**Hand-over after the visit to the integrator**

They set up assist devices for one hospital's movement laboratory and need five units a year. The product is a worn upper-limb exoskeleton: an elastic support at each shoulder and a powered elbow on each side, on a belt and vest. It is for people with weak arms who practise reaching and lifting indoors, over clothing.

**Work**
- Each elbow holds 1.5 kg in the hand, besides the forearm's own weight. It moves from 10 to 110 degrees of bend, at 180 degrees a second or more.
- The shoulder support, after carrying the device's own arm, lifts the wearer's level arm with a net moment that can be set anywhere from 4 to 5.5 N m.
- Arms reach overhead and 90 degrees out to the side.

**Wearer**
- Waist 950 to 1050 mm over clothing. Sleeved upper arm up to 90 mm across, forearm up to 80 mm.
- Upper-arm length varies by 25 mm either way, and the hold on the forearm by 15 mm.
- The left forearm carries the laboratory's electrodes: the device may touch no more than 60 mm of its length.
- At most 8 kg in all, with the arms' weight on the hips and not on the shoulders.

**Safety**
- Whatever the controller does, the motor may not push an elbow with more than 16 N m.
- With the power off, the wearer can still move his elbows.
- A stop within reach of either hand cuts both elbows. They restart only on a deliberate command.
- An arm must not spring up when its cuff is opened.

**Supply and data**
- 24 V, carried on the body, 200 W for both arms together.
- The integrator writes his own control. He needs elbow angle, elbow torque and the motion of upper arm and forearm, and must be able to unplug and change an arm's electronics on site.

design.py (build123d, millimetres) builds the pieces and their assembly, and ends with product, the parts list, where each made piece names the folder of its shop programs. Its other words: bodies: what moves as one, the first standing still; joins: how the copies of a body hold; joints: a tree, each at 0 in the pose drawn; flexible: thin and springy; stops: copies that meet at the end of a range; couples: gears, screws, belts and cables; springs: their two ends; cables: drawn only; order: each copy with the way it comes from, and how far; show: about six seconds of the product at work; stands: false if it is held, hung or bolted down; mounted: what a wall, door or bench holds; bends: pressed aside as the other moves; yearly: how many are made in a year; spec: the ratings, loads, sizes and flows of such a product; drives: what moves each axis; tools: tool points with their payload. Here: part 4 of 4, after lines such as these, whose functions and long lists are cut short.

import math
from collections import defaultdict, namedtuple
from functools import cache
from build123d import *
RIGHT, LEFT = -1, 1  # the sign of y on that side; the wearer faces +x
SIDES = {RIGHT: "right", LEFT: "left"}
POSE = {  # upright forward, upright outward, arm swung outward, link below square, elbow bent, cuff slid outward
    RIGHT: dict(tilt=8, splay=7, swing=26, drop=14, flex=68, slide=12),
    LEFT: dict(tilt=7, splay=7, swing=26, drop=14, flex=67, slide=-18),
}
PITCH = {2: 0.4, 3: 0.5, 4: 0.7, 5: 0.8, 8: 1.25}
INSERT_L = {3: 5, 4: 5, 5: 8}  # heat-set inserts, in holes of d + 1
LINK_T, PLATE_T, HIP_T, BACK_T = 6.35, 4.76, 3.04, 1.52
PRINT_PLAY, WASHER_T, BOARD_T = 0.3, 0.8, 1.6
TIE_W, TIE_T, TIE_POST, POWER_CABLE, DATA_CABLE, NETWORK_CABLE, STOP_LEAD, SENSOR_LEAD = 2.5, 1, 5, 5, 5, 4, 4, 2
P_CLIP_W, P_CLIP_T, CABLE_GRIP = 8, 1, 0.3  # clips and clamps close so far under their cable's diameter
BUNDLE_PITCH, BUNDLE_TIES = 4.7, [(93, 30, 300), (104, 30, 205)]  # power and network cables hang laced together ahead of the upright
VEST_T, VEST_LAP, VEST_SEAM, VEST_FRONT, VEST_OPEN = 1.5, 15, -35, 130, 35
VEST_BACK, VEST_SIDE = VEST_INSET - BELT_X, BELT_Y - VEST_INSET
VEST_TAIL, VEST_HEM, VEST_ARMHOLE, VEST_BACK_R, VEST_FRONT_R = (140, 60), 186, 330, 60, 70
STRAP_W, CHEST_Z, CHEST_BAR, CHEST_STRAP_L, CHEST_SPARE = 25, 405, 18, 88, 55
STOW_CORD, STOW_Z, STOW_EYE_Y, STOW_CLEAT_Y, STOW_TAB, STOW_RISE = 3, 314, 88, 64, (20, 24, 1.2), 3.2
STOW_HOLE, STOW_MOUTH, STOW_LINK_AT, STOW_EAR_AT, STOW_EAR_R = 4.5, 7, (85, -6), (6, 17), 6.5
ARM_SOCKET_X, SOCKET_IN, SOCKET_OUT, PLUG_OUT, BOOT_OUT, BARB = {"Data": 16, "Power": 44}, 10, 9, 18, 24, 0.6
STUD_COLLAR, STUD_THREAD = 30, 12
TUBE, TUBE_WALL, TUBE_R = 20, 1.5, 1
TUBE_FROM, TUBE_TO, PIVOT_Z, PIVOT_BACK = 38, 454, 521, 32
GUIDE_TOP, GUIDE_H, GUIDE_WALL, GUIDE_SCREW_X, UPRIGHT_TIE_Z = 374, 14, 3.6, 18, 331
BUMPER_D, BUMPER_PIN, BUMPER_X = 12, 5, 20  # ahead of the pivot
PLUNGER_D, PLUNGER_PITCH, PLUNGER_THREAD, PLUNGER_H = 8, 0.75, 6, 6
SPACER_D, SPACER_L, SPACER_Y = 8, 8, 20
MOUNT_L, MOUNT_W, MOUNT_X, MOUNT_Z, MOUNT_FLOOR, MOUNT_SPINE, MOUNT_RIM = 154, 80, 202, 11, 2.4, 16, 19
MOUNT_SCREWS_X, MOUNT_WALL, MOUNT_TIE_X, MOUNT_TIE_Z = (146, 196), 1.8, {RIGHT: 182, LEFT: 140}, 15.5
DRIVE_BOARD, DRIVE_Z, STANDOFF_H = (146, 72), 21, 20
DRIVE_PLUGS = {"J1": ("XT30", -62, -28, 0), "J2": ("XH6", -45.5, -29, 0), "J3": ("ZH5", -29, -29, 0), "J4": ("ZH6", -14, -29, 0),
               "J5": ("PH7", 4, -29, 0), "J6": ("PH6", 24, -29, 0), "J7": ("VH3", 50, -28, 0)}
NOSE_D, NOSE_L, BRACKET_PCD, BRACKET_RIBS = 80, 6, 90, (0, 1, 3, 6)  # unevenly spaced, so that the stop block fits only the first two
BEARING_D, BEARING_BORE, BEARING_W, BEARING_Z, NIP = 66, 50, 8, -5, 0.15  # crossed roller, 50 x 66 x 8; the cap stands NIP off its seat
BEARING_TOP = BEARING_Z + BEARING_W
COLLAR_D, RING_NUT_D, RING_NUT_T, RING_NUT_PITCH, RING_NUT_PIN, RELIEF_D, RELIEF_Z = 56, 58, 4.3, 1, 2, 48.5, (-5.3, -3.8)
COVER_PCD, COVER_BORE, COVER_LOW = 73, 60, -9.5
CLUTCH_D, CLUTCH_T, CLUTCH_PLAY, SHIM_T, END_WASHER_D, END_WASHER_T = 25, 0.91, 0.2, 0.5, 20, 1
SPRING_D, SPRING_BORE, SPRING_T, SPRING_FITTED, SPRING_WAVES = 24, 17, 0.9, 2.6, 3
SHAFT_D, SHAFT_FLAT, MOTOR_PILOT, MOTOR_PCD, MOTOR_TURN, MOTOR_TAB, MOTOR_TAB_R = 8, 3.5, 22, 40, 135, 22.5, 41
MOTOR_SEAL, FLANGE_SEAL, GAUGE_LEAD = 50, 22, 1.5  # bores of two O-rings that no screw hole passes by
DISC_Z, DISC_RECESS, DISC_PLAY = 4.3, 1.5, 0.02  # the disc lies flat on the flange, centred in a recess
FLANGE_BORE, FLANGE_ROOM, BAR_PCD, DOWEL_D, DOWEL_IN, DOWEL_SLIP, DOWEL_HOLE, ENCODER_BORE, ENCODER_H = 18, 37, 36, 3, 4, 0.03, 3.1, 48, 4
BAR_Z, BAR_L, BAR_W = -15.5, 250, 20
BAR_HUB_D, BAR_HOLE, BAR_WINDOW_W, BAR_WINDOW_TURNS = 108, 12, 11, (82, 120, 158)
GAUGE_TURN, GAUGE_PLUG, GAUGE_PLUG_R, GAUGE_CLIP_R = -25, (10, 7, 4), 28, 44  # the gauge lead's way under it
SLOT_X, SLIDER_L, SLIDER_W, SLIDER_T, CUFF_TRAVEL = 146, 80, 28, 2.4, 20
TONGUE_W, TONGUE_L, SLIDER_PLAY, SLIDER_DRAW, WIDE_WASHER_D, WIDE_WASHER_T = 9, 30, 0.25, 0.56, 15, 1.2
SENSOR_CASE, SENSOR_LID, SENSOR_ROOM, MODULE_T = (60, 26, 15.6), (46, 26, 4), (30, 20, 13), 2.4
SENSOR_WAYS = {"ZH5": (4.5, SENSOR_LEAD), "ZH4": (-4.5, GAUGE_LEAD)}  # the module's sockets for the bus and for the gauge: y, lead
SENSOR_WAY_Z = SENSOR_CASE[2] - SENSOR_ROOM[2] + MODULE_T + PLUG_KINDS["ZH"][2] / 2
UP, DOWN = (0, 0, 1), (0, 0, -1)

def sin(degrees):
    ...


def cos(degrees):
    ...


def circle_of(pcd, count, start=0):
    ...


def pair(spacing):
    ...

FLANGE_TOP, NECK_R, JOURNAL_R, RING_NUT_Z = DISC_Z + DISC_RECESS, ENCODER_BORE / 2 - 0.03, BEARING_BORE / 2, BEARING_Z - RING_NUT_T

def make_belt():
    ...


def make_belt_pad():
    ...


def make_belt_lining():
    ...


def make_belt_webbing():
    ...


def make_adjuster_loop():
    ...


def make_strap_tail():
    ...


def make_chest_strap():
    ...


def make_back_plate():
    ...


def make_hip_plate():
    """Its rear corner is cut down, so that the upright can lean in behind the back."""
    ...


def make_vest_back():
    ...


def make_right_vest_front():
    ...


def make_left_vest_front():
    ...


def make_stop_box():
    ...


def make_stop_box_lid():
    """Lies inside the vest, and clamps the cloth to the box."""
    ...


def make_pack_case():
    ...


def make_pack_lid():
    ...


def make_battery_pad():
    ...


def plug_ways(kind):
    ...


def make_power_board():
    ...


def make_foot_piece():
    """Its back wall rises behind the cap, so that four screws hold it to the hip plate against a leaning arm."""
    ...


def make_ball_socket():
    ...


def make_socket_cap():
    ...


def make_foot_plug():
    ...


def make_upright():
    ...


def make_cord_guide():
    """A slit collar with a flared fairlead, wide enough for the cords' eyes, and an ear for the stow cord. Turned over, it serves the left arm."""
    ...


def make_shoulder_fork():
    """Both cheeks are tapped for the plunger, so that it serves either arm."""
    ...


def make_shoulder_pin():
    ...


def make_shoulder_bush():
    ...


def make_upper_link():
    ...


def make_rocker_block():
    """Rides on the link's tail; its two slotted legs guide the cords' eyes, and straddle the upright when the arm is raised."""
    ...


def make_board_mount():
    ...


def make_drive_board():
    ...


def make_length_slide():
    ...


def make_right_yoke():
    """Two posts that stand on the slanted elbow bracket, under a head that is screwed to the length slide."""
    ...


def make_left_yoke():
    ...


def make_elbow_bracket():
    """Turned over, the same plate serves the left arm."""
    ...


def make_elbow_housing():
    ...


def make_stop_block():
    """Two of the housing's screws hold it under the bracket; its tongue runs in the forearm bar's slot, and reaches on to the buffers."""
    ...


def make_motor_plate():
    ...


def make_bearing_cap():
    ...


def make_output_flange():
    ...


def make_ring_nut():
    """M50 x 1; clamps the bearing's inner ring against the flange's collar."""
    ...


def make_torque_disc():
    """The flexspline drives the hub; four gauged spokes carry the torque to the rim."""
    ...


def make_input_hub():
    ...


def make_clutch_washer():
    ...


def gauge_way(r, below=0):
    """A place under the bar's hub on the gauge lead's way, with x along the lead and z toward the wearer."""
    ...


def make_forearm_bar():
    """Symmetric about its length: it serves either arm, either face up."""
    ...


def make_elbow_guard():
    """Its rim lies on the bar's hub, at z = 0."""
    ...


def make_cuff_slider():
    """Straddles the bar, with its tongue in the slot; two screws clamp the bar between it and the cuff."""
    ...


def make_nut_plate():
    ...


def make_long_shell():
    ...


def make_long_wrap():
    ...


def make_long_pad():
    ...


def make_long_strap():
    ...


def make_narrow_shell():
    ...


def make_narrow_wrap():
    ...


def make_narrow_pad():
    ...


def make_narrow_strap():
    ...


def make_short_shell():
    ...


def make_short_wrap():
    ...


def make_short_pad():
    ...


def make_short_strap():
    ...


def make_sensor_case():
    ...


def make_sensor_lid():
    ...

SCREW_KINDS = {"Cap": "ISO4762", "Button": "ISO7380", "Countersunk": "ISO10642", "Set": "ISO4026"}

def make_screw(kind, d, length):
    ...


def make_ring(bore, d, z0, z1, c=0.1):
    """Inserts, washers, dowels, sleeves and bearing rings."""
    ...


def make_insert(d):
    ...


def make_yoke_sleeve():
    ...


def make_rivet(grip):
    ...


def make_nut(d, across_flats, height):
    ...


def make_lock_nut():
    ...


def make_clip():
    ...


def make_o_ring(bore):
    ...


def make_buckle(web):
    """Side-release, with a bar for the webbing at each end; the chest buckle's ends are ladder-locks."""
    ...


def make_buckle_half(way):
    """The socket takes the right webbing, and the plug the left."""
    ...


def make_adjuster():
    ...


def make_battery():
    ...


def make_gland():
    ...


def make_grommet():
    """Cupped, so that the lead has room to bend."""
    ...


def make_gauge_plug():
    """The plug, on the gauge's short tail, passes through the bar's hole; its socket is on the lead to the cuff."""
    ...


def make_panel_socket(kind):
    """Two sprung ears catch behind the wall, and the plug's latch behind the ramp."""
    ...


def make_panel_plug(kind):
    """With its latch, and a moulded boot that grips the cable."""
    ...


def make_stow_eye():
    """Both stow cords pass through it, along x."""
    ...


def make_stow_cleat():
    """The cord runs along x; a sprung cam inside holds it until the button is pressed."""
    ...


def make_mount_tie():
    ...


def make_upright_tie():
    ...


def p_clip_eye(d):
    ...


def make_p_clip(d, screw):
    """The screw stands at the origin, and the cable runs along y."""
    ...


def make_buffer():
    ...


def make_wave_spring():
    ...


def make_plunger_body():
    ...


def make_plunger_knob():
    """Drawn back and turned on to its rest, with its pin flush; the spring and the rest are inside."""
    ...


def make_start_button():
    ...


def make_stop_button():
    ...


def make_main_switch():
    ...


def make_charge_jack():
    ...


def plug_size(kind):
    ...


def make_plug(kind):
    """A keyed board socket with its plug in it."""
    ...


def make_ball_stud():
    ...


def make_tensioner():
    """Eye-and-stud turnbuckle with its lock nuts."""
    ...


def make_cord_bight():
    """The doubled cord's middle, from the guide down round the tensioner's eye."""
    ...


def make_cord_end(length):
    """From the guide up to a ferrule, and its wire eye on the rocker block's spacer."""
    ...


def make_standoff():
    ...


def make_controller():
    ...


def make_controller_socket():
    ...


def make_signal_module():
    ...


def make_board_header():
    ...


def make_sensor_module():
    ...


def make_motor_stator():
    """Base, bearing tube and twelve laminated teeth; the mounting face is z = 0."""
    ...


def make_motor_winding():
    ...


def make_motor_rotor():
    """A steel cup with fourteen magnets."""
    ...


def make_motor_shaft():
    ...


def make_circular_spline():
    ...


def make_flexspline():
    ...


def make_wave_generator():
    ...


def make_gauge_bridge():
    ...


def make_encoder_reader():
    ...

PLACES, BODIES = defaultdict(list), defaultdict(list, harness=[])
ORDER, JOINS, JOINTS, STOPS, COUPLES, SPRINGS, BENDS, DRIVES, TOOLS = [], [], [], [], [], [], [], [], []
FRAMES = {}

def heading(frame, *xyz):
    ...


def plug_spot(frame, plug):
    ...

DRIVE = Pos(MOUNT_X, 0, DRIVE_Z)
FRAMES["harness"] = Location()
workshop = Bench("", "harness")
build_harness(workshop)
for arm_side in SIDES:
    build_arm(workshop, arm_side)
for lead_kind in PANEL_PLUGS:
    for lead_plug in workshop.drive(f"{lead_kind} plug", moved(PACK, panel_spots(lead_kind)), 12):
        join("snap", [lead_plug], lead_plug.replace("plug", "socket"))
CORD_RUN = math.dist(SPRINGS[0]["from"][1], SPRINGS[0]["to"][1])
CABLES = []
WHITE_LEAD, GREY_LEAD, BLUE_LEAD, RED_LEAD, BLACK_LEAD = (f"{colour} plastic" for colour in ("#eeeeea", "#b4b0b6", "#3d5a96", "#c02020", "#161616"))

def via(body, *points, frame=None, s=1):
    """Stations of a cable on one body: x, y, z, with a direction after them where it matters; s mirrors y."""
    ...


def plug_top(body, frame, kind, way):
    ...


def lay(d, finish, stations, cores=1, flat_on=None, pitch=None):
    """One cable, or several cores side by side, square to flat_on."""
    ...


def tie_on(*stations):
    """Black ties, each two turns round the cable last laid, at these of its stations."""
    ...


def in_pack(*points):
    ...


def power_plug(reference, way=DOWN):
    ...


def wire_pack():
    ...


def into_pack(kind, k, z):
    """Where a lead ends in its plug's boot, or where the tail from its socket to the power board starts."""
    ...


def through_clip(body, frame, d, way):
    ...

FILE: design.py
def wire_arm(s):
    """Gives the run of the network lead from this arm's controller to the back."""
    side, right = SIDES[s], s == RIGHT
    post, link, unit, forearm, cuff = (f"{side} {part}" for part in ("upright", "link", "elbow unit", "forearm", "cuff"))
    flank = heading(FRAMES[link], 0, 1, 0)
    plug = lambda reference: plug_top(link, FRAMES[link] * plug_spot(DRIVE, DRIVE_PLUGS[reference]), DRIVE_PLUGS[reference][0], UP)
    motor = lambda kind: plug_top(unit, FRAMES[f"{side} motor {kind}"], kind, DOWN)
    sensor = lambda body, limb, kind: via(body, *[(x, SENSOR_WAYS[kind][0], SENSOR_WAY_Z, 1, 0, 0) for x in (-SENSOR_CASE[0] / 2 - 4, -plug_size(kind)[2])],
                                          frame=FRAMES[f"{side} {limb} cuff sensor"])

    # The drive board's sockets stand along its outer edge on the right arm, and its inner edge on the left.
    tied = via(link, (MOUNT_TIE_X[s], (MOUNT_W + POWER_CABLE) / 2 + 0.1, MOUNT_TIE_Z, *DOWN), s=s)
    pack = lambda kind, z: into_pack(kind, s == LEFT, z)
    bundled = lambda inward: via(post, *[(x, y - inward, z, *DOWN) for x, y, z in BUNDLE_TIES], s=s)
    over_board = via(link, (148, -33, 60), (166, -41, 64), (180, -44, 45)) if right else via(link, (138, -30, 62), (116, -10, 76), (112, 24, 70), (132, 41, 44))
    lay(POWER_CABLE, WHITE_LEAD, plug("J1") + over_board + tied + via(link, (168, 44, -36), s=s) + via(post, (106, 32, 378), s=s) + bundled(0)
        + via("harness", (-62, 240, 172), (-76, 232, 100), (-135, 228, 34), (-220, 206, 8), (-284, 152, 14), (-256, 88, 8), (-184, 54, 6), s=s)
        + pack("Power", BOOT_OUT))
    tie_on(-7, -4)
    lay(4.4, RED_LEAD, pack("Power", -SOCKET_IN)
        + (in_pack((26, -30, 31), (-20, -17, 35), (-54, -22, 36.5)) + power_plug("J5", (-0.6, -0.2, -0.8)) if right
           else in_pack((-51, -40, 32), (-70, -32, 35)) + power_plug("J6", (-0.7, 0.1, -0.7))))
    for x, y, z in BUNDLE_TIES:  # two turns of lacing cord
        turns = [(x + 3.6 * cos(a), y - 2.1 + 5.4 * sin(a), z + a / 300, -sin(a), 1.5 * cos(a), 0) for a in range(0, 721, 60)]
        lay(1, WHITE_LEAD, via(post, *turns, s=s))
    # From its clip to its tie the data cable arches past the pivot, long enough for the arm overhead.
    over_link = via(link, (104, -38, 60)) if right else via(link, (102, -12, 54), (84, 30, 54))
    lay(DATA_CABLE, WHITE_LEAD, plug("J2") + through_clip(link, f"{side} board clip", DATA_CABLE, -1) + over_link + via(link, (88, 88, 48), (82, 108, -10), s=s)
        + via(post, (24, 86, 436), (0, 40, 380), (0, (TUBE + DATA_CABLE) / 2 + 0.1, UPRIGHT_TIE_Z, *DOWN), (-22, 28, 240), (-20, 20, 170), s=s)
        + through_clip(post, f"{side} cable clip", DATA_CABLE, s) + via(post, (-26, 26, 76), s=s)
        + via("harness", (-206, 218, 92), (-232, 170, 44), (-222, 110, 20), (-196, 52, 4), (-172, 22, 14), s=s) + pack("Data", BOOT_OUT))
    tie_on(-14, -7)
    lay(4, WHITE_LEAD, pack("Data", -SOCKET_IN)
        + (in_pack((5, -39, 31), (-20, -33, 33)) + power_plug("J7", (-0.3, 0, -1)) if right else in_pack((-22, -37, 31), (-40, -28, 32)) + power_plug("J8", (-0.55, -0.25, -0.8))))

    phases = (via(link, (258, -38, 52), (284, -56, 38), (330, -42, 20), (376, -16, 22), (392, 6, 8)) if right
              else via(link, (268, -26, 62), (310, -20, 78), (362, -14, 78), (398, -10, 48), (394, -12, 10)))
    lay(2, WHITE_LEAD, plug("J7") + phases + motor("VH3"), 3, flank, 3)
    ribbon = (via(link, (212, -36, 64), (182, -48, 80), (163, -56, 50), (177, -62, 12), (213, -68, -6), (250, -64, -6), (305, -46, 8), (350, -14, 24), (360, 2, 8)) if right
              else via(link, (240, -29, 54), (285, -24, 48), (335, -10, 24), (356, -4, 6)))
    lay(1.3, GREY_LEAD, plug("J6") + ribbon + motor("PH6"), 6, flank, 1.5)

    to_reader = (via(link, (212, -40, 48), (232, -56, 26)) + via(unit, (-92, -62, 14), (-82, -56, -12), (-74, -4, -13), (-60, 24, -12)) if right
                 else via(link, (210, -41, 50), (232, -60, 34), (268, -72, -10)) + via(unit, (-72, -66, -10), (-56, -34, -12)))
    lay(2.5, WHITE_LEAD, plug("J5") + to_reader
        + via(unit, (NOSE_D / 2, 0, COVER_LOW - 2.2, -1, 0, 0), frame=FRAMES[f"{side} reader"]))
    lay(SENSOR_LEAD, WHITE_LEAD, plug("J3") + via(link, (174, -40, 46), (172, -54, 24), (166, -40, -12)) + via(link, (178, -16 if right else 26, -30), s=s)
        + sensor(unit, "upper", "ZH5"))
    along = via(link, (196, -42, 50), (232, -62, 30), (300, -62, 20), (372, -22, 12)) if right else via(link, (194, -38, 56), (244, -56, 66), (318, -56, 32))
    # Each of the forearm's leads has a loop that is long enough for the whole of the elbow's and the cuff's travel.
    x = SLOT_X + POSE[s]["slide"]
    lay(SENSOR_LEAD, WHITE_LEAD, plug("J4") + along + via(unit, (-4, -64, 54), s=s) + through_clip(unit, f"{side} lead clip", SENSOR_LEAD, s)
        + via(forearm, (64, 0, 36), s=s) + via(cuff, (x - 34, -18, 4), (x - 12, -32, 2), (x - 30, -50, 2), (x - 58, -54, -16), s=s)
        + sensor(cuff, "forearm", "ZH5"))
    under_hub = lambda r, below: via(forearm, (0, 0, 0, 1, 0, 0), frame=FRAMES[forearm] * gauge_way(r, below))
    tail, lead = (under_hub(GAUGE_PLUG_R + end, GAUGE_PLUG[2] / 2) for end, _ in pair(GAUGE_PLUG[0]))
    lay(GAUGE_LEAD, WHITE_LEAD, via(forearm, (0, 0, DISC_Z - 0.3, *DOWN), (0, 0, BAR_Z - 1.5, *DOWN)) + under_hub(6.5, 3.2) + tail)
    clipped = [station for r in (GAUGE_CLIP_R - P_CLIP_W / 2, BAR_HUB_D / 2) for station in under_hub(r, p_clip_eye(GAUGE_LEAD)[2])]
    loop = (via(cuff, (120, -38, -33), (186, -38, -34), (214, -4, -26), (198, 24, -23), (130, 24, -23), (104, 30, -24)) if right
            else via(cuff, (66, -20, -34), (62, 4, -44), (46, -12, -48), (56, -34, -42)))
    lay(GAUGE_LEAD, WHITE_LEAD, lead + clipped + loop + sensor(cuff, "forearm", "ZH4"))

    socket = via(link, (-59, 9, BOARD_T + 7, -1, 0, 0), (-76, 9, BOARD_T + 7, -1, 0, 0), frame=FRAMES[link] * DRIVE * Pos(0, 0, BOARD_T + STANDOFF_H))
    return (socket + via(link, (102, 20, 36), (108, 36, -8), (146, 34, -52), s=s) + via(post, (92, 24, 376), s=s) + bundled(BUNDLE_PITCH)
            + via("harness", (-62, 240, 222), (-104, 186, 226), (-148, 134, 248), s=s))


def lay_stow_cord(s):
    """Knotted through the link; its slack hangs behind the flank, and is enough for the arm overhead and the upright on its cone."""
    link, post = (f"{SIDES[s]} {part}" for part in ("link", "upright"))
    (x, z), (ear_x, ear_y), back, level = STOW_LINK_AT, STOW_EAR_AT, VEST_BACK - STOW_RISE, STOW_Z + s * (STOW_CORD + 1) / 2
    flank = -VEST_SIDE - VEST_T - STOW_RISE
    knot = [(x + STOW_CORD * cos(a), (LINK_T + STOW_CORD) / 2 + STOW_CORD * a / 360, z + STOW_CORD * sin(a), -sin(a), 0, cos(a)) for a in range(0, 721, 90)]
    lay(STOW_CORD, BLACK_LEAD, via(link, *knot, (x, LINK_T, z, 0, -1, 0), (x, -LINK_T / 2, z, 0, -1, 0), (x - 2, -16, z - 16), s=s)
        + via(post, (ear_x, -ear_y, GUIDE_TOP, *DOWN), (ear_x, -ear_y, GUIDE_TOP - GUIDE_H, *DOWN), (0, -30, 215), s=s)
        + via("harness", (-140, 160, 204), (-138, 128, 270), (back, STOW_EYE_Y + 6, level, 0, -1, 0), (back, VEST_BACK_R + VEST_T - VEST_SIDE, level, 0, -1, 0),
              (-110, -148, STOW_Z), (VEST_BACK + VEST_BACK_R, flank, STOW_Z, 1, 0, 0), (VEST_FRONT - VEST_FRONT_R, flank, STOW_Z, 1, 0, 0), (112, -145, STOW_Z),
              *[(VEST_FRONT + STOW_RISE, y - STOW_CLEAT_Y, STOW_Z, 0, 1, 0) for y in (-30, 10)], (VEST_FRONT + STOW_RISE, 24 - STOW_CLEAT_Y, STOW_Z - 32, *DOWN), s=s))


def backward(stations):
    return [(body, at, -way if way else None) for body, at, way in stations[::-1]]


wire_pack()
lay(NETWORK_CABLE, BLUE_LEAD, wire_arm(RIGHT) + via("harness", (-176, 0, 236)) + backward(wire_arm(LEFT)))
for arm_side in SIDES:
    lay_stow_cord(arm_side)


if __name__ == "__main__":
    assembly = Compound(children=[
        *[place * make_back_plate() for place in PLACES["Back plate"]],  # Back plate
        *[place * make_hip_plate() for place in PLACES["Hip plate"]],  # Hip plate
        *[place * make_foot_piece() for place in PLACES["Foot piece"]],  # Foot piece
        *[place * make_ball_socket() for place in PLACES["Ball socket"]],  # Ball socket
        *[place * make_belt() for place in PLACES["Belt"]],  # Belt
        *[place * make_belt_webbing() for place in PLACES["Belt webbing"]],  # Belt webbing
        *[place * make_adjuster() for place in PLACES["Belt adjuster"]],  # Belt adjuster
        *[place * make_adjuster_loop() for place in PLACES["Adjuster loop"]],  # Adjuster loop
        *[place * make_strap_tail() for place in PLACES["Strap tail"]],  # Strap tail
        *[place * make_buckle_half(RIGHT) for place in PLACES["Buckle socket"]],  # Buckle socket
        *[place * make_buckle_half(LEFT) for place in PLACES["Buckle plug"]],  # Buckle plug
        *[place * make_pack_case() for place in PLACES["Pack case"]],  # Pack case
        *[place * make_panel_socket("Power") for place in PLACES["Power socket"]],  # Power socket
        *[place * make_panel_plug("Power") for place in PLACES["Power plug"]],  # Power plug
        *[place * make_panel_socket("Data") for place in PLACES["Data socket"]],  # Data socket
        *[place * make_panel_plug("Data") for place in PLACES["Data plug"]],  # Data plug
        *[place * make_panel_socket("Stop") for place in PLACES["Stop socket"]],  # Stop socket
        *[place * make_panel_plug("Stop") for place in PLACES["Stop plug"]],  # Stop plug
        *[place * make_gland() for place in PLACES["Cable gland"]],  # Cable gland
        *[place * make_stop_button() for place in PLACES["Stop button"]],  # Stop button
        *[place * make_charge_jack() for place in PLACES["Charge jack"]],  # Charge jack
        *[place * make_main_switch() for place in PLACES["Main switch"]],  # Main switch
        *[place * make_power_board() for place in PLACES["Power board"]],  # Power board
        *[place * make_battery() for place in PLACES["Battery"]],  # Battery
        *[place * make_battery_pad() for place in PLACES["Battery pad"]],  # Battery pad
        *[place * make_pack_lid() for place in PLACES["Pack lid"]],  # Pack lid
        *[place * make_belt_pad() for place in PLACES["Belt pad"]],  # Belt pad
        *[place * make_belt_lining() for place in PLACES["Belt lining"]],  # Belt lining
        *[place * make_vest_back() for place in PLACES["Vest back"]],  # Vest back
        *[place * make_right_vest_front() for place in PLACES["Right vest front"]],  # Right vest front
        *[place * make_chest_strap() for place in PLACES["Chest strap"]],  # Chest strap
        *[place * make_left_vest_front() for place in PLACES["Left vest front"]],  # Left vest front
        *[place * make_buckle(STRAP_W) for place in PLACES["Chest buckle"]],  # Chest buckle
        *[place * make_stow_eye() for place in PLACES["Stow eye"]],  # Stow eye
        *[place * make_stow_cleat() for place in PLACES["Stow cleat"]],  # Stow cleat
        *[place * make_stop_box() for place in PLACES["Stop box"]],  # Stop box
        *[place * make_stop_box_lid() for place in PLACES["Stop box lid"]],  # Stop box lid
        *[place * make_start_button() for place in PLACES["Start button"]],  # Start button
        *[place * make_upright() for place in PLACES["Upright"]],  # Upright
        *[place * make_cord_guide() for place in PLACES["Cord guide"]],  # Cord guide
        *[place * make_foot_plug() for place in PLACES["Foot plug"]],  # Foot plug
        *[place * make_shoulder_fork() for place in PLACES["Shoulder fork"]],  # Shoulder fork
        *[place * make_ring(BUMPER_PIN, BUMPER_D, -5, 5, 0.3) for place in PLACES["Bumper"]],  # Bumper
        *[place * make_ring(0, BUMPER_PIN, 0, TUBE, 0.4) for place in PLACES["Bumper pin"]],  # Bumper pin
        *[place * make_tensioner() for place in PLACES["Tensioner"]],  # Tensioner
        *[place * make_upright_tie() for place in PLACES["Upright tie"]],  # Upright tie
        *[place * make_p_clip(DATA_CABLE, 4) for place in PLACES["Cable clip"]],  # Cable clip
        *[place * make_p_clip(DATA_CABLE, 3) for place in PLACES["Board clip"]],  # Board clip
        *[place * make_p_clip(SENSOR_LEAD, 3) for place in PLACES["Lead clip"]],  # Lead clip
        *[place * make_plunger_body() for place in PLACES["Plunger body"]],  # Plunger body
        *[place * make_plunger_knob() for place in PLACES["Plunger knob"]],  # Plunger knob
        *[place * make_ball_stud() for place in PLACES["Ball stud"]],  # Ball stud
        *[place * make_socket_cap() for place in PLACES["Socket cap"]],  # Socket cap
        *[place * make_upper_link() for place in PLACES["Upper link"]],  # Upper link
        *[place * make_shoulder_bush() for place in PLACES["Shoulder bush"]],  # Shoulder bush
        *[place * make_board_mount() for place in PLACES["Board mount"]],  # Board mount
        *[place * make_mount_tie() for place in PLACES["Mount tie"]],  # Mount tie
        *[place * make_drive_board() for place in PLACES["Drive board"]],  # Drive board
        *[place * make_board_header() for place in PLACES["Board header"]],  # Board header
        *[place * make_standoff() for place in PLACES["Standoff"]],  # Standoff
        *[place * make_controller() for place in PLACES["Controller"]],  # Controller
        *[place * make_controller_socket() for place in PLACES["Controller socket"]],  # Controller socket
        *[place * make_signal_module() for place in PLACES["Signal module"]],  # Signal module
        *[place * make_shoulder_pin() for place in PLACES["Shoulder pin"]],  # Shoulder pin
        *[place * make_clip() for place in PLACES["Pin clip"]],  # Pin clip
        *[place * make_output_flange() for place in PLACES["Output flange"]],  # Output flange
        *[place * make_ring(0, DOWEL_D, 0, 8, 0.3) for place in PLACES["Dowel 3x8"]],  # Dowel 3x8
        *[place * make_ring(ENCODER_BORE, COLLAR_D, COVER_LOW - ENCODER_H, COVER_LOW) for place in PLACES["Encoder ring"]],  # Encoder ring
        *[place * make_ring(BEARING_BORE, 58, BEARING_Z, BEARING_TOP, 0.4) for place in PLACES["Output bearing inner ring"]],  # Output bearing inner ring
        *[place * make_ring(58.04, BEARING_D, BEARING_Z, BEARING_TOP, 0.4) for place in PLACES["Output bearing outer ring"]],  # Output bearing outer ring
        *[place * make_torque_disc() for place in PLACES["Torque disc"]],  # Torque disc
        *[place * make_gauge_bridge() for place in PLACES["Gauge bridge"]],  # Gauge bridge
        *[place * make_elbow_housing() for place in PLACES["Elbow housing"]],  # Elbow housing
        *[place * make_ring_nut() for place in PLACES["Ring nut"]],  # Ring nut
        *[place * make_stop_block() for place in PLACES["Stop block"]],  # Stop block
        *[place * make_buffer() for place in PLACES["Buffer"]],  # Buffer
        *[place * make_bearing_cap() for place in PLACES["Bearing cap"]],  # Bearing cap
        *[place * make_encoder_reader() for place in PLACES["Encoder reader"]],  # Encoder reader
        *[place * make_flexspline() for place in PLACES["Flexspline"]],  # Flexspline
        *[place * make_circular_spline() for place in PLACES["Circular spline"]],  # Circular spline
        *[place * make_motor_plate() for place in PLACES["Motor plate"]],  # Motor plate
        *[place * make_o_ring(59) for place in PLACES["Plate seal"]],  # Plate seal
        *[place * make_o_ring(MOTOR_SEAL) for place in PLACES["Motor seal"]],  # Motor seal
        *[place * make_motor_stator() for place in PLACES["Motor stator"]],  # Motor stator
        *[place * make_motor_rotor() for place in PLACES["Motor rotor"]],  # Motor rotor
        *[place * make_motor_shaft() for place in PLACES["Motor shaft"]],  # Motor shaft
        *[place * make_motor_winding() for place in PLACES["Motor winding"]],  # Motor winding
        *[place * make_ring(SHAFT_D + 0.02, 16, 0, 5, 0.2) for place in PLACES["Motor bearing"]],  # Motor bearing
        *[place * make_wave_generator() for place in PLACES["Wave generator"]],  # Wave generator
        *[place * make_input_hub() for place in PLACES["Input hub"]],  # Input hub
        *[place * make_clutch_washer() for place in PLACES["Clutch washer"]],  # Clutch washer
        *[place * make_wave_spring() for place in PLACES["Wave spring"]],  # Wave spring
        *[place * make_ring(SPRING_BORE, SPRING_D, 0, SHIM_T) for place in PLACES["Clutch shim"]],  # Clutch shim
        *[place * make_ring(4.3, END_WASHER_D, 0, END_WASHER_T) for place in PLACES["End washer"]],  # End washer
        *[place * make_elbow_bracket() for place in PLACES["Elbow bracket"]],  # Elbow bracket
        *[place * make_short_shell() for place in PLACES["Short shell"]],  # Short shell
        *[place * make_nut_plate() for place in PLACES["Nut plate"]],  # Nut plate
        *[place * make_sensor_case() for place in PLACES["Sensor case"]],  # Sensor case
        *[place * make_sensor_module() for place in PLACES["Sensor module"]],  # Sensor module
        *[place * make_sensor_lid() for place in PLACES["Sensor lid"]],  # Sensor lid
        *[place * make_short_wrap() for place in PLACES["Short wrap"]],  # Short wrap
        *[place * make_short_pad() for place in PLACES["Short pad"]],  # Short pad
        *[place * make_short_strap() for place in PLACES["Short strap"]],  # Short strap
        *[place * make_right_yoke() for place in PLACES["Right yoke"]],  # Right yoke
        *[place * make_yoke_sleeve() for place in PLACES["Yoke sleeve"]],  # Yoke sleeve
        *[place * make_length_slide() for place in PLACES["Length slide"]],  # Length slide
        *[place * make_forearm_bar() for place in PLACES["Forearm bar"]],  # Forearm bar
        *[place * make_grommet() for place in PLACES["Grommet"]],  # Grommet
        *[place * make_gauge_plug() for place in PLACES["Gauge plug"]],  # Gauge plug
        *[place * make_p_clip(GAUGE_LEAD, 3) for place in PLACES["Gauge clip"]],  # Gauge clip
        *[place * make_elbow_guard() for place in PLACES["Elbow guard"]],  # Elbow guard
        *[place * make_cuff_slider() for place in PLACES["Cuff slider"]],  # Cuff slider
        *[place * make_long_shell() for place in PLACES["Long shell"]],  # Long shell
        *[place * make_long_wrap() for place in PLACES["Long wrap"]],  # Long wrap
        *[place * make_long_pad() for place in PLACES["Long pad"]],  # Long pad
        *[place * make_long_strap() for place in PLACES["Long strap"]],  # Long strap
        *[place * make_o_ring(FLANGE_SEAL) for place in PLACES["Flange seal"]],  # Flange seal
        *[place * make_rocker_block() for place in PLACES["Rocker block"]],  # Rocker block
        *[place * make_ring(5.3, SPACER_D, -SPACER_L / 2, SPACER_L / 2) for place in PLACES["Eye spacer"]],  # Eye spacer
        *[place * make_cord_bight() for place in PLACES["Cord bight"]],  # Cord bight
        *[place * make_cord_end(CORD_RUN) for place in PLACES["Cord end"]],  # Cord end
        *[place * make_left_yoke() for place in PLACES["Left yoke"]],  # Left yoke
        *[place * make_narrow_shell() for place in PLACES["Narrow shell"]],  # Narrow shell
        *[place * make_narrow_wrap() for place in PLACES["Narrow wrap"]],  # Narrow wrap
        *[place * make_narrow_pad() for place in PLACES["Narrow pad"]],  # Narrow pad
        *[place * make_narrow_strap() for place in PLACES["Narrow strap"]],  # Narrow strap
        *[place * make_insert(3) for place in PLACES["Insert M3"]],  # Insert M3
        *[place * make_insert(4) for place in PLACES["Insert M4"]],  # Insert M4
        *[place * make_insert(5) for place in PLACES["Insert M5"]],  # Insert M5
        *[place * make_lock_nut() for place in PLACES["Lock nut M5"]],  # Lock nut M5
        *[place * make_nut(12, 15, 4) for place in PLACES["Gland nut"]],  # Gland nut
        *[place * make_nut(16, 19, 4) for place in PLACES["Stop button nut"]],  # Stop button nut
        *[place * make_nut(12, 14, 2.5) for place in PLACES["Start button nut"]],  # Start button nut
        *[place * make_nut(4, 7, 3.2) for place in PLACES["Nut M4"]],  # Nut M4
        *[place * make_nut(8, 13, 4) for place in PLACES["Jack nut"]],  # Jack nut
        *[place * make_plug("VH2") for place in PLACES["Plug VH2"]],  # Plug VH2
        *[place * make_plug("VH3") for place in PLACES["Plug VH3"]],  # Plug VH3
        *[place * make_plug("XH2") for place in PLACES["Plug XH2"]],  # Plug XH2
        *[place * make_plug("XH3") for place in PLACES["Plug XH3"]],  # Plug XH3
        *[place * make_plug("XH6") for place in PLACES["Plug XH6"]],  # Plug XH6
        *[place * make_plug("XT30") for place in PLACES["Plug XT30"]],  # Plug XT30
        *[place * make_plug("MF2") for place in PLACES["Plug MF2"]],  # Plug MF2
        *[place * make_plug("PH6") for place in PLACES["Plug PH6"]],  # Plug PH6
        *[place * make_plug("PH7") for place in PLACES["Plug PH7"]],  # Plug PH7
        *[place * make_plug("ZH4") for place in PLACES["Plug ZH4"]],  # Plug ZH4
        *[place * make_plug("ZH5") for place in PLACES["Plug ZH5"]],  # Plug ZH5
        *[place * make_plug("ZH6") for place in PLACES["Plug ZH6"]],  # Plug ZH6
        *[place * make_ring(4.3, 9, 0, WASHER_T) for place in PLACES["Washer M4"]],  # Washer M4
        *[place * make_ring(4.3, WIDE_WASHER_D, 0, WIDE_WASHER_T) for place in PLACES["Wide washer"]],  # Wide washer
        *[place * make_rivet(4.6) for place in PLACES["Frame rivet"]],  # Frame rivet
        *[place * make_rivet(5.9) for place in PLACES["Belt rivet"]],  # Belt rivet
        *[place * make_screw("Button", 3, 10) for place in PLACES["Button screw M3x10"]],  # Button screw M3x10
        *[place * make_screw("Button", 3, 25) for place in PLACES["Button screw M3x25"]],  # Button screw M3x25
        *[place * make_screw("Button", 3, 6) for place in PLACES["Button screw M3x6"]],  # Button screw M3x6
        *[place * make_screw("Button", 4, 10) for place in PLACES["Button screw M4x10"]],  # Button screw M4x10
        *[place * make_screw("Button", 4, 12) for place in PLACES["Button screw M4x12"]],  # Button screw M4x12
        *[place * make_screw("Button", 4, 20) for place in PLACES["Button screw M4x20"]],  # Button screw M4x20
        *[place * make_screw("Button", 4, 25) for place in PLACES["Button screw M4x25"]],  # Button screw M4x25
        *[place * make_screw("Button", 4, 6) for place in PLACES["Button screw M4x6"]],  # Button screw M4x6
        *[place * make_screw("Button", 4, 8) for place in PLACES["Button screw M4x8"]],  # Button screw M4x8
        *[place * make_screw("Button", 5, 12) for place in PLACES["Button screw M5x12"]],  # Button screw M5x12
        *[place * make_screw("Cap", 2, 6) for place in PLACES["Cap screw M2x6"]],  # Cap screw M2x6
        *[place * make_screw("Cap", 3, 10) for place in PLACES["Cap screw M3x10"]],  # Cap screw M3x10
        *[place * make_screw("Cap", 3, 12) for place in PLACES["Cap screw M3x12"]],  # Cap screw M3x12
        *[place * make_screw("Cap", 3, 14) for place in PLACES["Cap screw M3x14"]],  # Cap screw M3x14
        *[place * make_screw("Cap", 3, 8) for place in PLACES["Cap screw M3x8"]],  # Cap screw M3x8
        *[place * make_screw("Cap", 4, 14) for place in PLACES["Cap screw M4x14"]],  # Cap screw M4x14
        *[place * make_screw("Cap", 4, 16) for place in PLACES["Cap screw M4x16"]],  # Cap screw M4x16
        *[place * make_screw("Cap", 4, 8) for place in PLACES["Cap screw M4x8"]],  # Cap screw M4x8
        *[place * make_screw("Cap", 5, 16) for place in PLACES["Cap screw M5x16"]],  # Cap screw M5x16
        *[place * make_screw("Cap", 5, 20) for place in PLACES["Cap screw M5x20"]],  # Cap screw M5x20
        *[place * make_screw("Cap", 5, 65) for place in PLACES["Cap screw M5x65"]],  # Cap screw M5x65
        *[place * make_screw("Countersunk", 3, 10) for place in PLACES["Countersunk screw M3x10"]],  # Countersunk screw M3x10
        *[place * make_screw("Set", 4, 8) for place in PLACES["Set screw M4x8"]],  # Set screw M4x8
    ])


def made(material, finish, *names, **more):
    return {name: {"folder": name.lower().replace(" ", "_"), "material": material, "finish": finish, **more} for name in names}


def unit_of(bought, parts):
    """The parts of one bought unit: name, material, finish, grams, and any threads."""
    return {name: {"bought": bought, "material": material, "finish": finish, "grams": grams, **({"threads": threads} if threads else {})}
            for name, material, finish, grams, *threads in parts}


def thread(male, d, z0, z1, at=(0, 0), pitch=None):
    return {"male": male, "d": d, "pitch": pitch or PITCH[d], "from": [*at, z0], "to": [*at, z1]}


def both_arms(**angles):
    """Tilt is forward, lean and turn are outward."""
    return {f"{side} {'' if joint in ('elbow', 'shoulder') else 'foot.'}{joint}": angle * (s if joint in ("tilt", "lean") else 1)
            for s, side in SIDES.items() for joint, angle in angles.items()}


BLACK, RED, WHITE, CLOTH = "#1c1d20 plastic", "#d01f30 plastic", "#f2f2f0 plastic", "#2f3038 fabric"
PLUG_NAMES = {"ZH": ("JST ZH socket and plug, 1 A", 0.4), "PH": ("JST PH socket and plug, 2 A", 1), "XH": ("JST XH socket and plug, 3 A", 2),  # and grams
              "VH": ("JST VH socket and plug, 10 A", 2), "XT": ("XT30 socket and plug, 15 A", 2), "MF": ("Mini-Fit Plus socket and plug, 13 A", 3)}
PANEL_NAMES = {"Power": "Mini-Fit Plus, 2 ways, 13 A", "Data": "Micro-Fit 3.0, 2 x 3 ways, 5 A", "Stop": "Micro-Fit 3.0, 1 x 3 ways, 5 A"}
SCREWS = {name: name.split(" screw ") for name in PLACES if " screw " in name}
REDUCER_SCREWS = ("Cap screw M3x8", "Cap screw M3x12")

product = {
    "name": "Upper-limb exoskeleton with elastic shoulder supports and powered elbows",
    "yearly": 5,
    "pieces": {
        **made("fabric", CLOTH, "Vest back", "Right vest front", "Left vest front", "Long wrap", "Narrow wrap", "Short wrap", "Belt lining"),
        **made("fabric", "#3a3d48 fabric", "Belt"),
        **made("fabric", "#1d1e22 fabric", "Belt webbing", "Adjuster loop", "Strap tail", "Chest strap", "Long strap", "Narrow strap", "Short strap"),
        **made("foam", "#26262a foam", "Belt pad", "Long pad", "Narrow pad", "Short pad", "Battery pad"),
        **made("aluminium 5052-H32", "#333236 paint", "Back plate", "Hip plate"),
        **made("aluminium 6063-T6", "aluminium", "Upright"),
        **made("aluminium 6061-T6", "aluminium", "Foot plug", "Shoulder fork", "Upper link", "Length slide", "Elbow bracket", "Elbow housing",
               "Motor plate", "Bearing cap", "Stop block", "Nut plate"),
        **made("aluminium 7075-T6", "aluminium", "Forearm bar"),
        **made("aluminium 7075-T6", "aluminium", "Output flange", threads=[thread(True, BEARING_BORE, COVER_LOW, RELIEF_Z[0], pitch=RING_NUT_PITCH)]),
        **made("aluminium 7075-T6", "aluminium", "Ring nut", threads=[thread(False, BEARING_BORE, RING_NUT_Z, BEARING_Z, pitch=RING_NUT_PITCH)]),
        **made("phosphor bronze", "bronze", "Clutch washer"),
        **made("alloy steel 42CrMo4", "blackened steel", "Torque disc"),
        **made("stainless steel 303", "stainless steel", "Input hub", "Shoulder pin"),
        **made("acetal (POM)", BLACK, "Ball socket", "Shoulder bush"),
        **made("acetal (POM)", RED, "Socket cap"),
        **made("PETG", BLACK, "Pack case", "Pack lid", "Stop box", "Stop box lid", "Cord guide", "Rocker block", "Right yoke", "Left yoke",
               "Long shell", "Narrow shell", "Short shell", "Sensor lid"),
        **made("PETG", RED, "Foot piece", "Sensor case"),
        **made("PETG", "#4f9a62 plastic", "Board mount"),
        **made("PETG", WHITE, "Cuff slider", "Elbow guard"),
        **made("FR4", "#2c7a45 plastic", "Drive board", "Power board"),
        **unit_of("flat brushless outer-rotor motor 24 V 100 W, 0.25 N m, 3200 rpm, with Hall sensors and thermistor", [
            ("Motor stator", "electrical steel M270-35A", "#202022 paint", 140, *[thread(False, 4, 0, 5.5, at) for at in circle_of(MOTOR_PCD, 4)]),
            ("Motor winding", "copper", "copper", 60), ("Motor rotor", "mild steel S235", "#202022 paint", 130),
            ("Motor shaft", "steel C45", "steel", 20), ("Motor bearing", "bearing steel 100Cr6", "steel", 4)]),
        **unit_of("strain wave reducer set, size 17, short cup, 50:1, 11 N m rated, 23 N m peak, 48 N m momentary", [
            ("Circular spline", "ductile iron", "steel", 47), ("Flexspline", "alloy steel 42CrMo4", "steel", 16),
            ("Wave generator", "bearing steel 100Cr6", "steel", 40)]),
        **unit_of("sealed crossed-roller bearing 50 x 66 x 8", [
            ("Output bearing inner ring", "bearing steel 100Cr6", "steel", 39), ("Output bearing outer ring", "bearing steel 100Cr6", "steel", 45)]),
        **unit_of("off-axis absolute magnetic encoder, 14 bit, SPI, 5 V", [("Encoder ring", "stainless steel 430", "blackened steel", 12), ("Encoder reader", "FR4", BLACK, 3)]),
        **unit_of("strain-gauge full bridge on foil, 350 ohm", [("Gauge bridge", "PET", "#c98a2b plastic", 0.15)]),

        **unit_of("microcontroller board 5 V 1 W with CAN, network socket and isolated muscle-signal module", [
            ("Controller", "FR4", "#2a6fb5 plastic", 26), ("Controller socket", "brass C260", "nickel", 6), ("Signal module", "FR4", "#4a4f4c plastic", 11)]),
        **unit_of("inertial sensor module 3.3 V with bridge amplifier, I2C, address pin low 0x68 and 0x40, high 0x69 and 0x41", [
            ("Sensor module", "FR4", "#2c7a45 plastic", 3)]),
        **unit_of("stacking header 2 x 14, 2.54 pitch, 20 high", [("Board header", "PBT-GF30", BLACK, 4)]),
        **unit_of("hexagon standoff M3 x 20, male and female", [
            ("Standoff", "brass C360", "nickel", 3, thread(True, 3, 0, -6), thread(False, 3, STANDOFF_H, STANDOFF_H - 7))]),
        **unit_of("lithium-ion battery 6S1P 22.2 V 3.0 Ah 20 A with protection, balancer and thermistor", [("Battery", "PVC", "#2b4f9e plastic", 300)]),
        **unit_of("emergency stop button 16 mm, latching, normally closed, 24 V 3 A", [
            ("Stop button", "PC", RED, 18, thread(True, 16, 0, -12, pitch=1)), ("Stop button nut", "PA6", BLACK, 1, thread(False, 16, 0, 4, pitch=1))]),
        **unit_of("push button 12 mm, momentary, normally open, shrouded, 24 V 1 A", [
            ("Start button", "PC", "#2c7a45 plastic", 5, thread(True, 12, 0, -10, pitch=0.75)),
            ("Start button nut", "PA6", BLACK, 0.5, thread(False, 12, 0, 2.5, pitch=0.75))]),
        **unit_of("spring index plunger for thin walls, with rest position, M8 x 0.75, 5 pin, 5 stroke", [
            ("Plunger body", "stainless steel 303", "stainless steel", 7, thread(True, PLUNGER_D, 0, -PLUNGER_THREAD, pitch=PLUNGER_PITCH)),
            ("Plunger knob", "stainless steel 420", "stainless steel", 13)]),
        "Wave spring": {"bought": "nested wave spring 24 x 17, three turns of 0.3, 3.4 free, 200 N/mm, 160 N at 2.6", "material": "spring steel",
                        "finish": "blackened steel", "grams": 1.6, "flexible": True},
        **unit_of("shim rings DIN 988 17 x 24, in steps of 0.05", [("Clutch shim", "spring steel", "steel", 0.9)]),
        **unit_of("wide washer 4.3 x 20 x 1", [("End washer", "stainless steel 304", "stainless steel", 2.4)]),
        **unit_of("headed and knurled heat-set compression limiter 4.3 x 7 x 9", [("Yoke sleeve", "brass C360", "brass", 2.2)]),
        **unit_of("in-line plug and socket, keyed, 1.25 pitch, 4 ways, 1 A", [("Gauge plug", "PA6", WHITE, 0.3)]),
        **unit_of("P-clip for 1.5 cable, M3", [("Gauge clip", "PA6", WHITE, 0.2)]),
        **unit_of("sew-on cord eye for two 3 mm cords", [("Stow eye", "PA6", BLACK, 0.9)]),
        **unit_of("sew-on cam cleat for 3 mm cord, 200 N", [("Stow cleat", "PA6", BLACK, 2.5)]),
        **unit_of("gland lock nut M12 x 1.5", [("Gland nut", "PA6", BLACK, 1, thread(False, 12, 0, 4, pitch=1.5))]),
        **unit_of("ball stud, 13 ball, long 10 shank, M8 x 12, hardened", [
            ("Ball stud", "stainless steel 420", "steel", 17, thread(True, 8, STUD_COLLAR, STUD_COLLAR + STUD_THREAD))]),
        **unit_of("eye-and-stud turnbuckle M5 with lock nuts, 14 eye, 35 take-up", [
            ("Tensioner", "stainless steel 316", "stainless steel", 42, thread(True, 5, TUBE_FROM, STUD_COLLAR))]),
        **unit_of("sheathed elastic cord 6 mm, 470 free length, with two crimped wire eyes and a loop crimp, 75 N at 30 and 110 N at 75 per cent", [
            ("Cord bight", "rubber NR", "black rubber", 12), ("Cord end", "rubber NR", "black rubber", 7)]),
        **unit_of("rubber sleeve 5 x 12 x 10, 90 Shore A", [("Bumper", "rubber NBR", "black rubber", 1)]),
        **unit_of("push-in buffer, head 14 x 4, for a 5 hole in 4.8 plate, 90 Shore A", [("Buffer", "rubber NBR", "black rubber", 1)]),
        **unit_of("sealing grommet for a 12 hole in 4.8 plate, for a 1.5 lead", [("Grommet", "rubber EPDM", "black rubber", 1)]),
        # Ground to m6, it grips by 0.012 to 0.032 in its reamed holes, and goes in with retaining compound.
        **unit_of("hardened and ground dowel pin ISO 8734 5 m6 x 20", [("Bumper pin", "bearing steel 100Cr6", "steel", 3)]),
        **unit_of("spacer 5.3 x 8 x 8", [("Eye spacer", "stainless steel 303", "stainless steel", 1.8)]),
        **unit_of("cable tie 2.5 x 60", [("Mount tie", "PA6", BLACK, 0.2)]),
        **unit_of("P-clip for 5 cable, M4", [("Cable clip", "PA6", WHITE, 0.3)]),
        **unit_of("P-clip for 5 cable, M3", [("Board clip", "PA6", WHITE, 0.3)]),
        **unit_of("P-clip for 2 cable, M3", [("Lead clip", "stainless steel 304", "stainless steel", 1)]),
        **unit_of("wide washer 4.3 x 15 x 1.2", [("Wide washer", "stainless steel 304", "stainless steel", 1.5)]),
        **unit_of("cable tie 2.5 x 120", [("Upright tie", "PA6", BLACK, 0.3)]),
        **unit_of("side-release buckle for 50 webbing", [("Buckle socket", "acetal (POM)", BLACK, 13), ("Buckle plug", "acetal (POM)", BLACK, 13)]),
        **unit_of("side-release buckle for 25 webbing, with a ladder-lock at each end", [("Chest buckle", "acetal (POM)", BLACK, 8)]),
        **unit_of("ladder-lock adjuster for 50 webbing", [("Belt adjuster", "acetal (POM)", BLACK, 9)]),
        **{name: {"bought": f"{PLUG_NAMES[name[5:7]][0]}, {plug_ways(name[5:])} ways", "material": "PA6", "grams": PLUG_NAMES[name[5:7]][1],
                  "finish": "#e0b820 plastic" if "XT" in name else WHITE} for name in PLACES if name.startswith("Plug ")},
        **{f"{kind} {half}": {"bought": f"{what}, keyed, {family}", "material": "PA6", "finish": BLACK, "grams": 2.5}
           for kind, family in PANEL_NAMES.items() for half, what in (("socket", "snap-in panel socket"), ("plug", "latching cable plug with moulded strain relief"))},
        # Black screws are class 12.9 (countersunk: 10.9), bright ones A2-70; all that go into metal take medium threadlocker.
        **{name: {"bought": f"{SCREW_KINDS[kind]} {size}", "finish": "blackened steel" if kind == "Countersunk" or name in REDUCER_SCREWS else "stainless steel"}
           for name, (kind, size) in SCREWS.items()},
        **{f"Insert M{d}": {"bought": f"INSERT M{d}x{length}"} for d, length in INSERT_L.items()},
        "Frame rivet": {"bought": "RIVET 4x4.6", "finish": "#333236 paint"},
        "Belt rivet": {"bought": "RIVET 4x5.9", "finish": "#333236 paint"},
        "Washer M4": {"bought": "ISO7089 M4"},
        "Cable gland": {"bought": "GLAND M12", "finish": BLACK},
        "Main switch": {"bought": "SWITCH rocker"},
        "Charge jack": {"bought": "JACK 5.5x2.1"},
        "Jack nut": {"bought": "ISO4035 M8x1"},
        "Pin clip": {"bought": "DIN6799 6"},
        "Lock nut M5": {"bought": "ISO7040 M5"},
        "Nut M4": {"bought": "ISO4032 M4"},
        "Dowel 3x8": {"bought": "ISO2338 3x8"},
        "Plate seal": {"bought": "ORING 59x1.5"},
        "Motor seal": {"bought": "ORING 50x1.5"},
        "Flange seal": {"bought": "ORING 22x1.5"},
    },
    "bodies": dict(BODIES),
    "joins": JOINS,
    "joints": JOINTS,
    "stops": STOPS,
    "couples": COUPLES,
    "springs": SPRINGS,
    "bends": BENDS,
    # The shoulders have no motor. Beyond each arm's own weight their cords give, from the innermost hole to the outermost: arm level 3 to 7 N m, which the
    #   tensioner trims by 0.8; overhead about 3, hanging -1.3 to 0.6; on the lower bumper they give less than nothing, so that an arm let go there stays down.
    "drives": DRIVES,
    "tools": TOOLS,
    # 24 V rail: battery 22.2 V (25.2 full), 20 A > fuse 10 A > main switch. The charge jack joins it behind the fuse, through a diode and a 2 A fuse.
    # Motor rail, 24 V, 10 A: relay K1, 16 A > white power cable of each arm > drive board J1. The stop button (black lead > J3) lies in the coil circuit,
    #   and so does a transistor for each controller's watchdog: any of the three drops K1 and the holding relay K2, which only the start button pulls in again.
    #   1 k from behind the stop button charges the capacitors; its 24 mA turns no motor, and a pressed stop cuts it too.
    # Logic rail, 24 V, 1.1 A: white data cable of each arm, with CAN, the enable line and K2's state > J2 > 5 V 1 A (controller, encoder, Hall sensors) > 3.3 V 0.5 A.
    # Each motor, 4.3 A, peak 5.9 A: three half bridges > J7 > three white wires; its Hall sensors and thermistor: grey ribbon > J6. No brake, no fan.
    #   Gates hold the bridges off while K2 is out, and while any phase carries more than the peak either way, driving or braking, whatever the controller asks:
    #   each phase has a shunt in its own line and a window comparator.
    # Elbow encoder: SPI lead > J5. Upper-arm sensor: I2C lead > J3, which holds its address pin low. Forearm sensor: I2C lead > J4, which holds it high.
    # Torque bridge: short tail > plug and clip under the elbow guard > thin white lead > the forearm sensor's amplifier.
    # Power, data and stop leads end in plugs at the pack's wall; tails run from its sockets to the power board.
    # The blue network lead joins the two controllers. The last two are the stow cords.
    "cables": CABLES,
    "order": ORDER,
    "show": [
        {"move": both_arms(elbow=-50, shoulder=-18, tilt=5, lean=3, turn=12), "seconds": 1.2},
        {"move": both_arms(elbow=35, shoulder=20, tilt=2, lean=-3, turn=15), "seconds": 1.5},
        {"move": both_arms(elbow=-25, shoulder=80, tilt=-3, lean=-2, turn=35), "seconds": 1.5},
        {"move": both_arms(elbow=0, shoulder=0, tilt=0, lean=0, turn=0), "seconds": 1.8},
    ],
    "stands": False,
    "mounted": ["Belt-1", "Back plate-1"],  # nothing is bolted down: the wearer's hips carry these two
    "spec": {"grams": 6300, "volts": 24, "watts": 200},
}
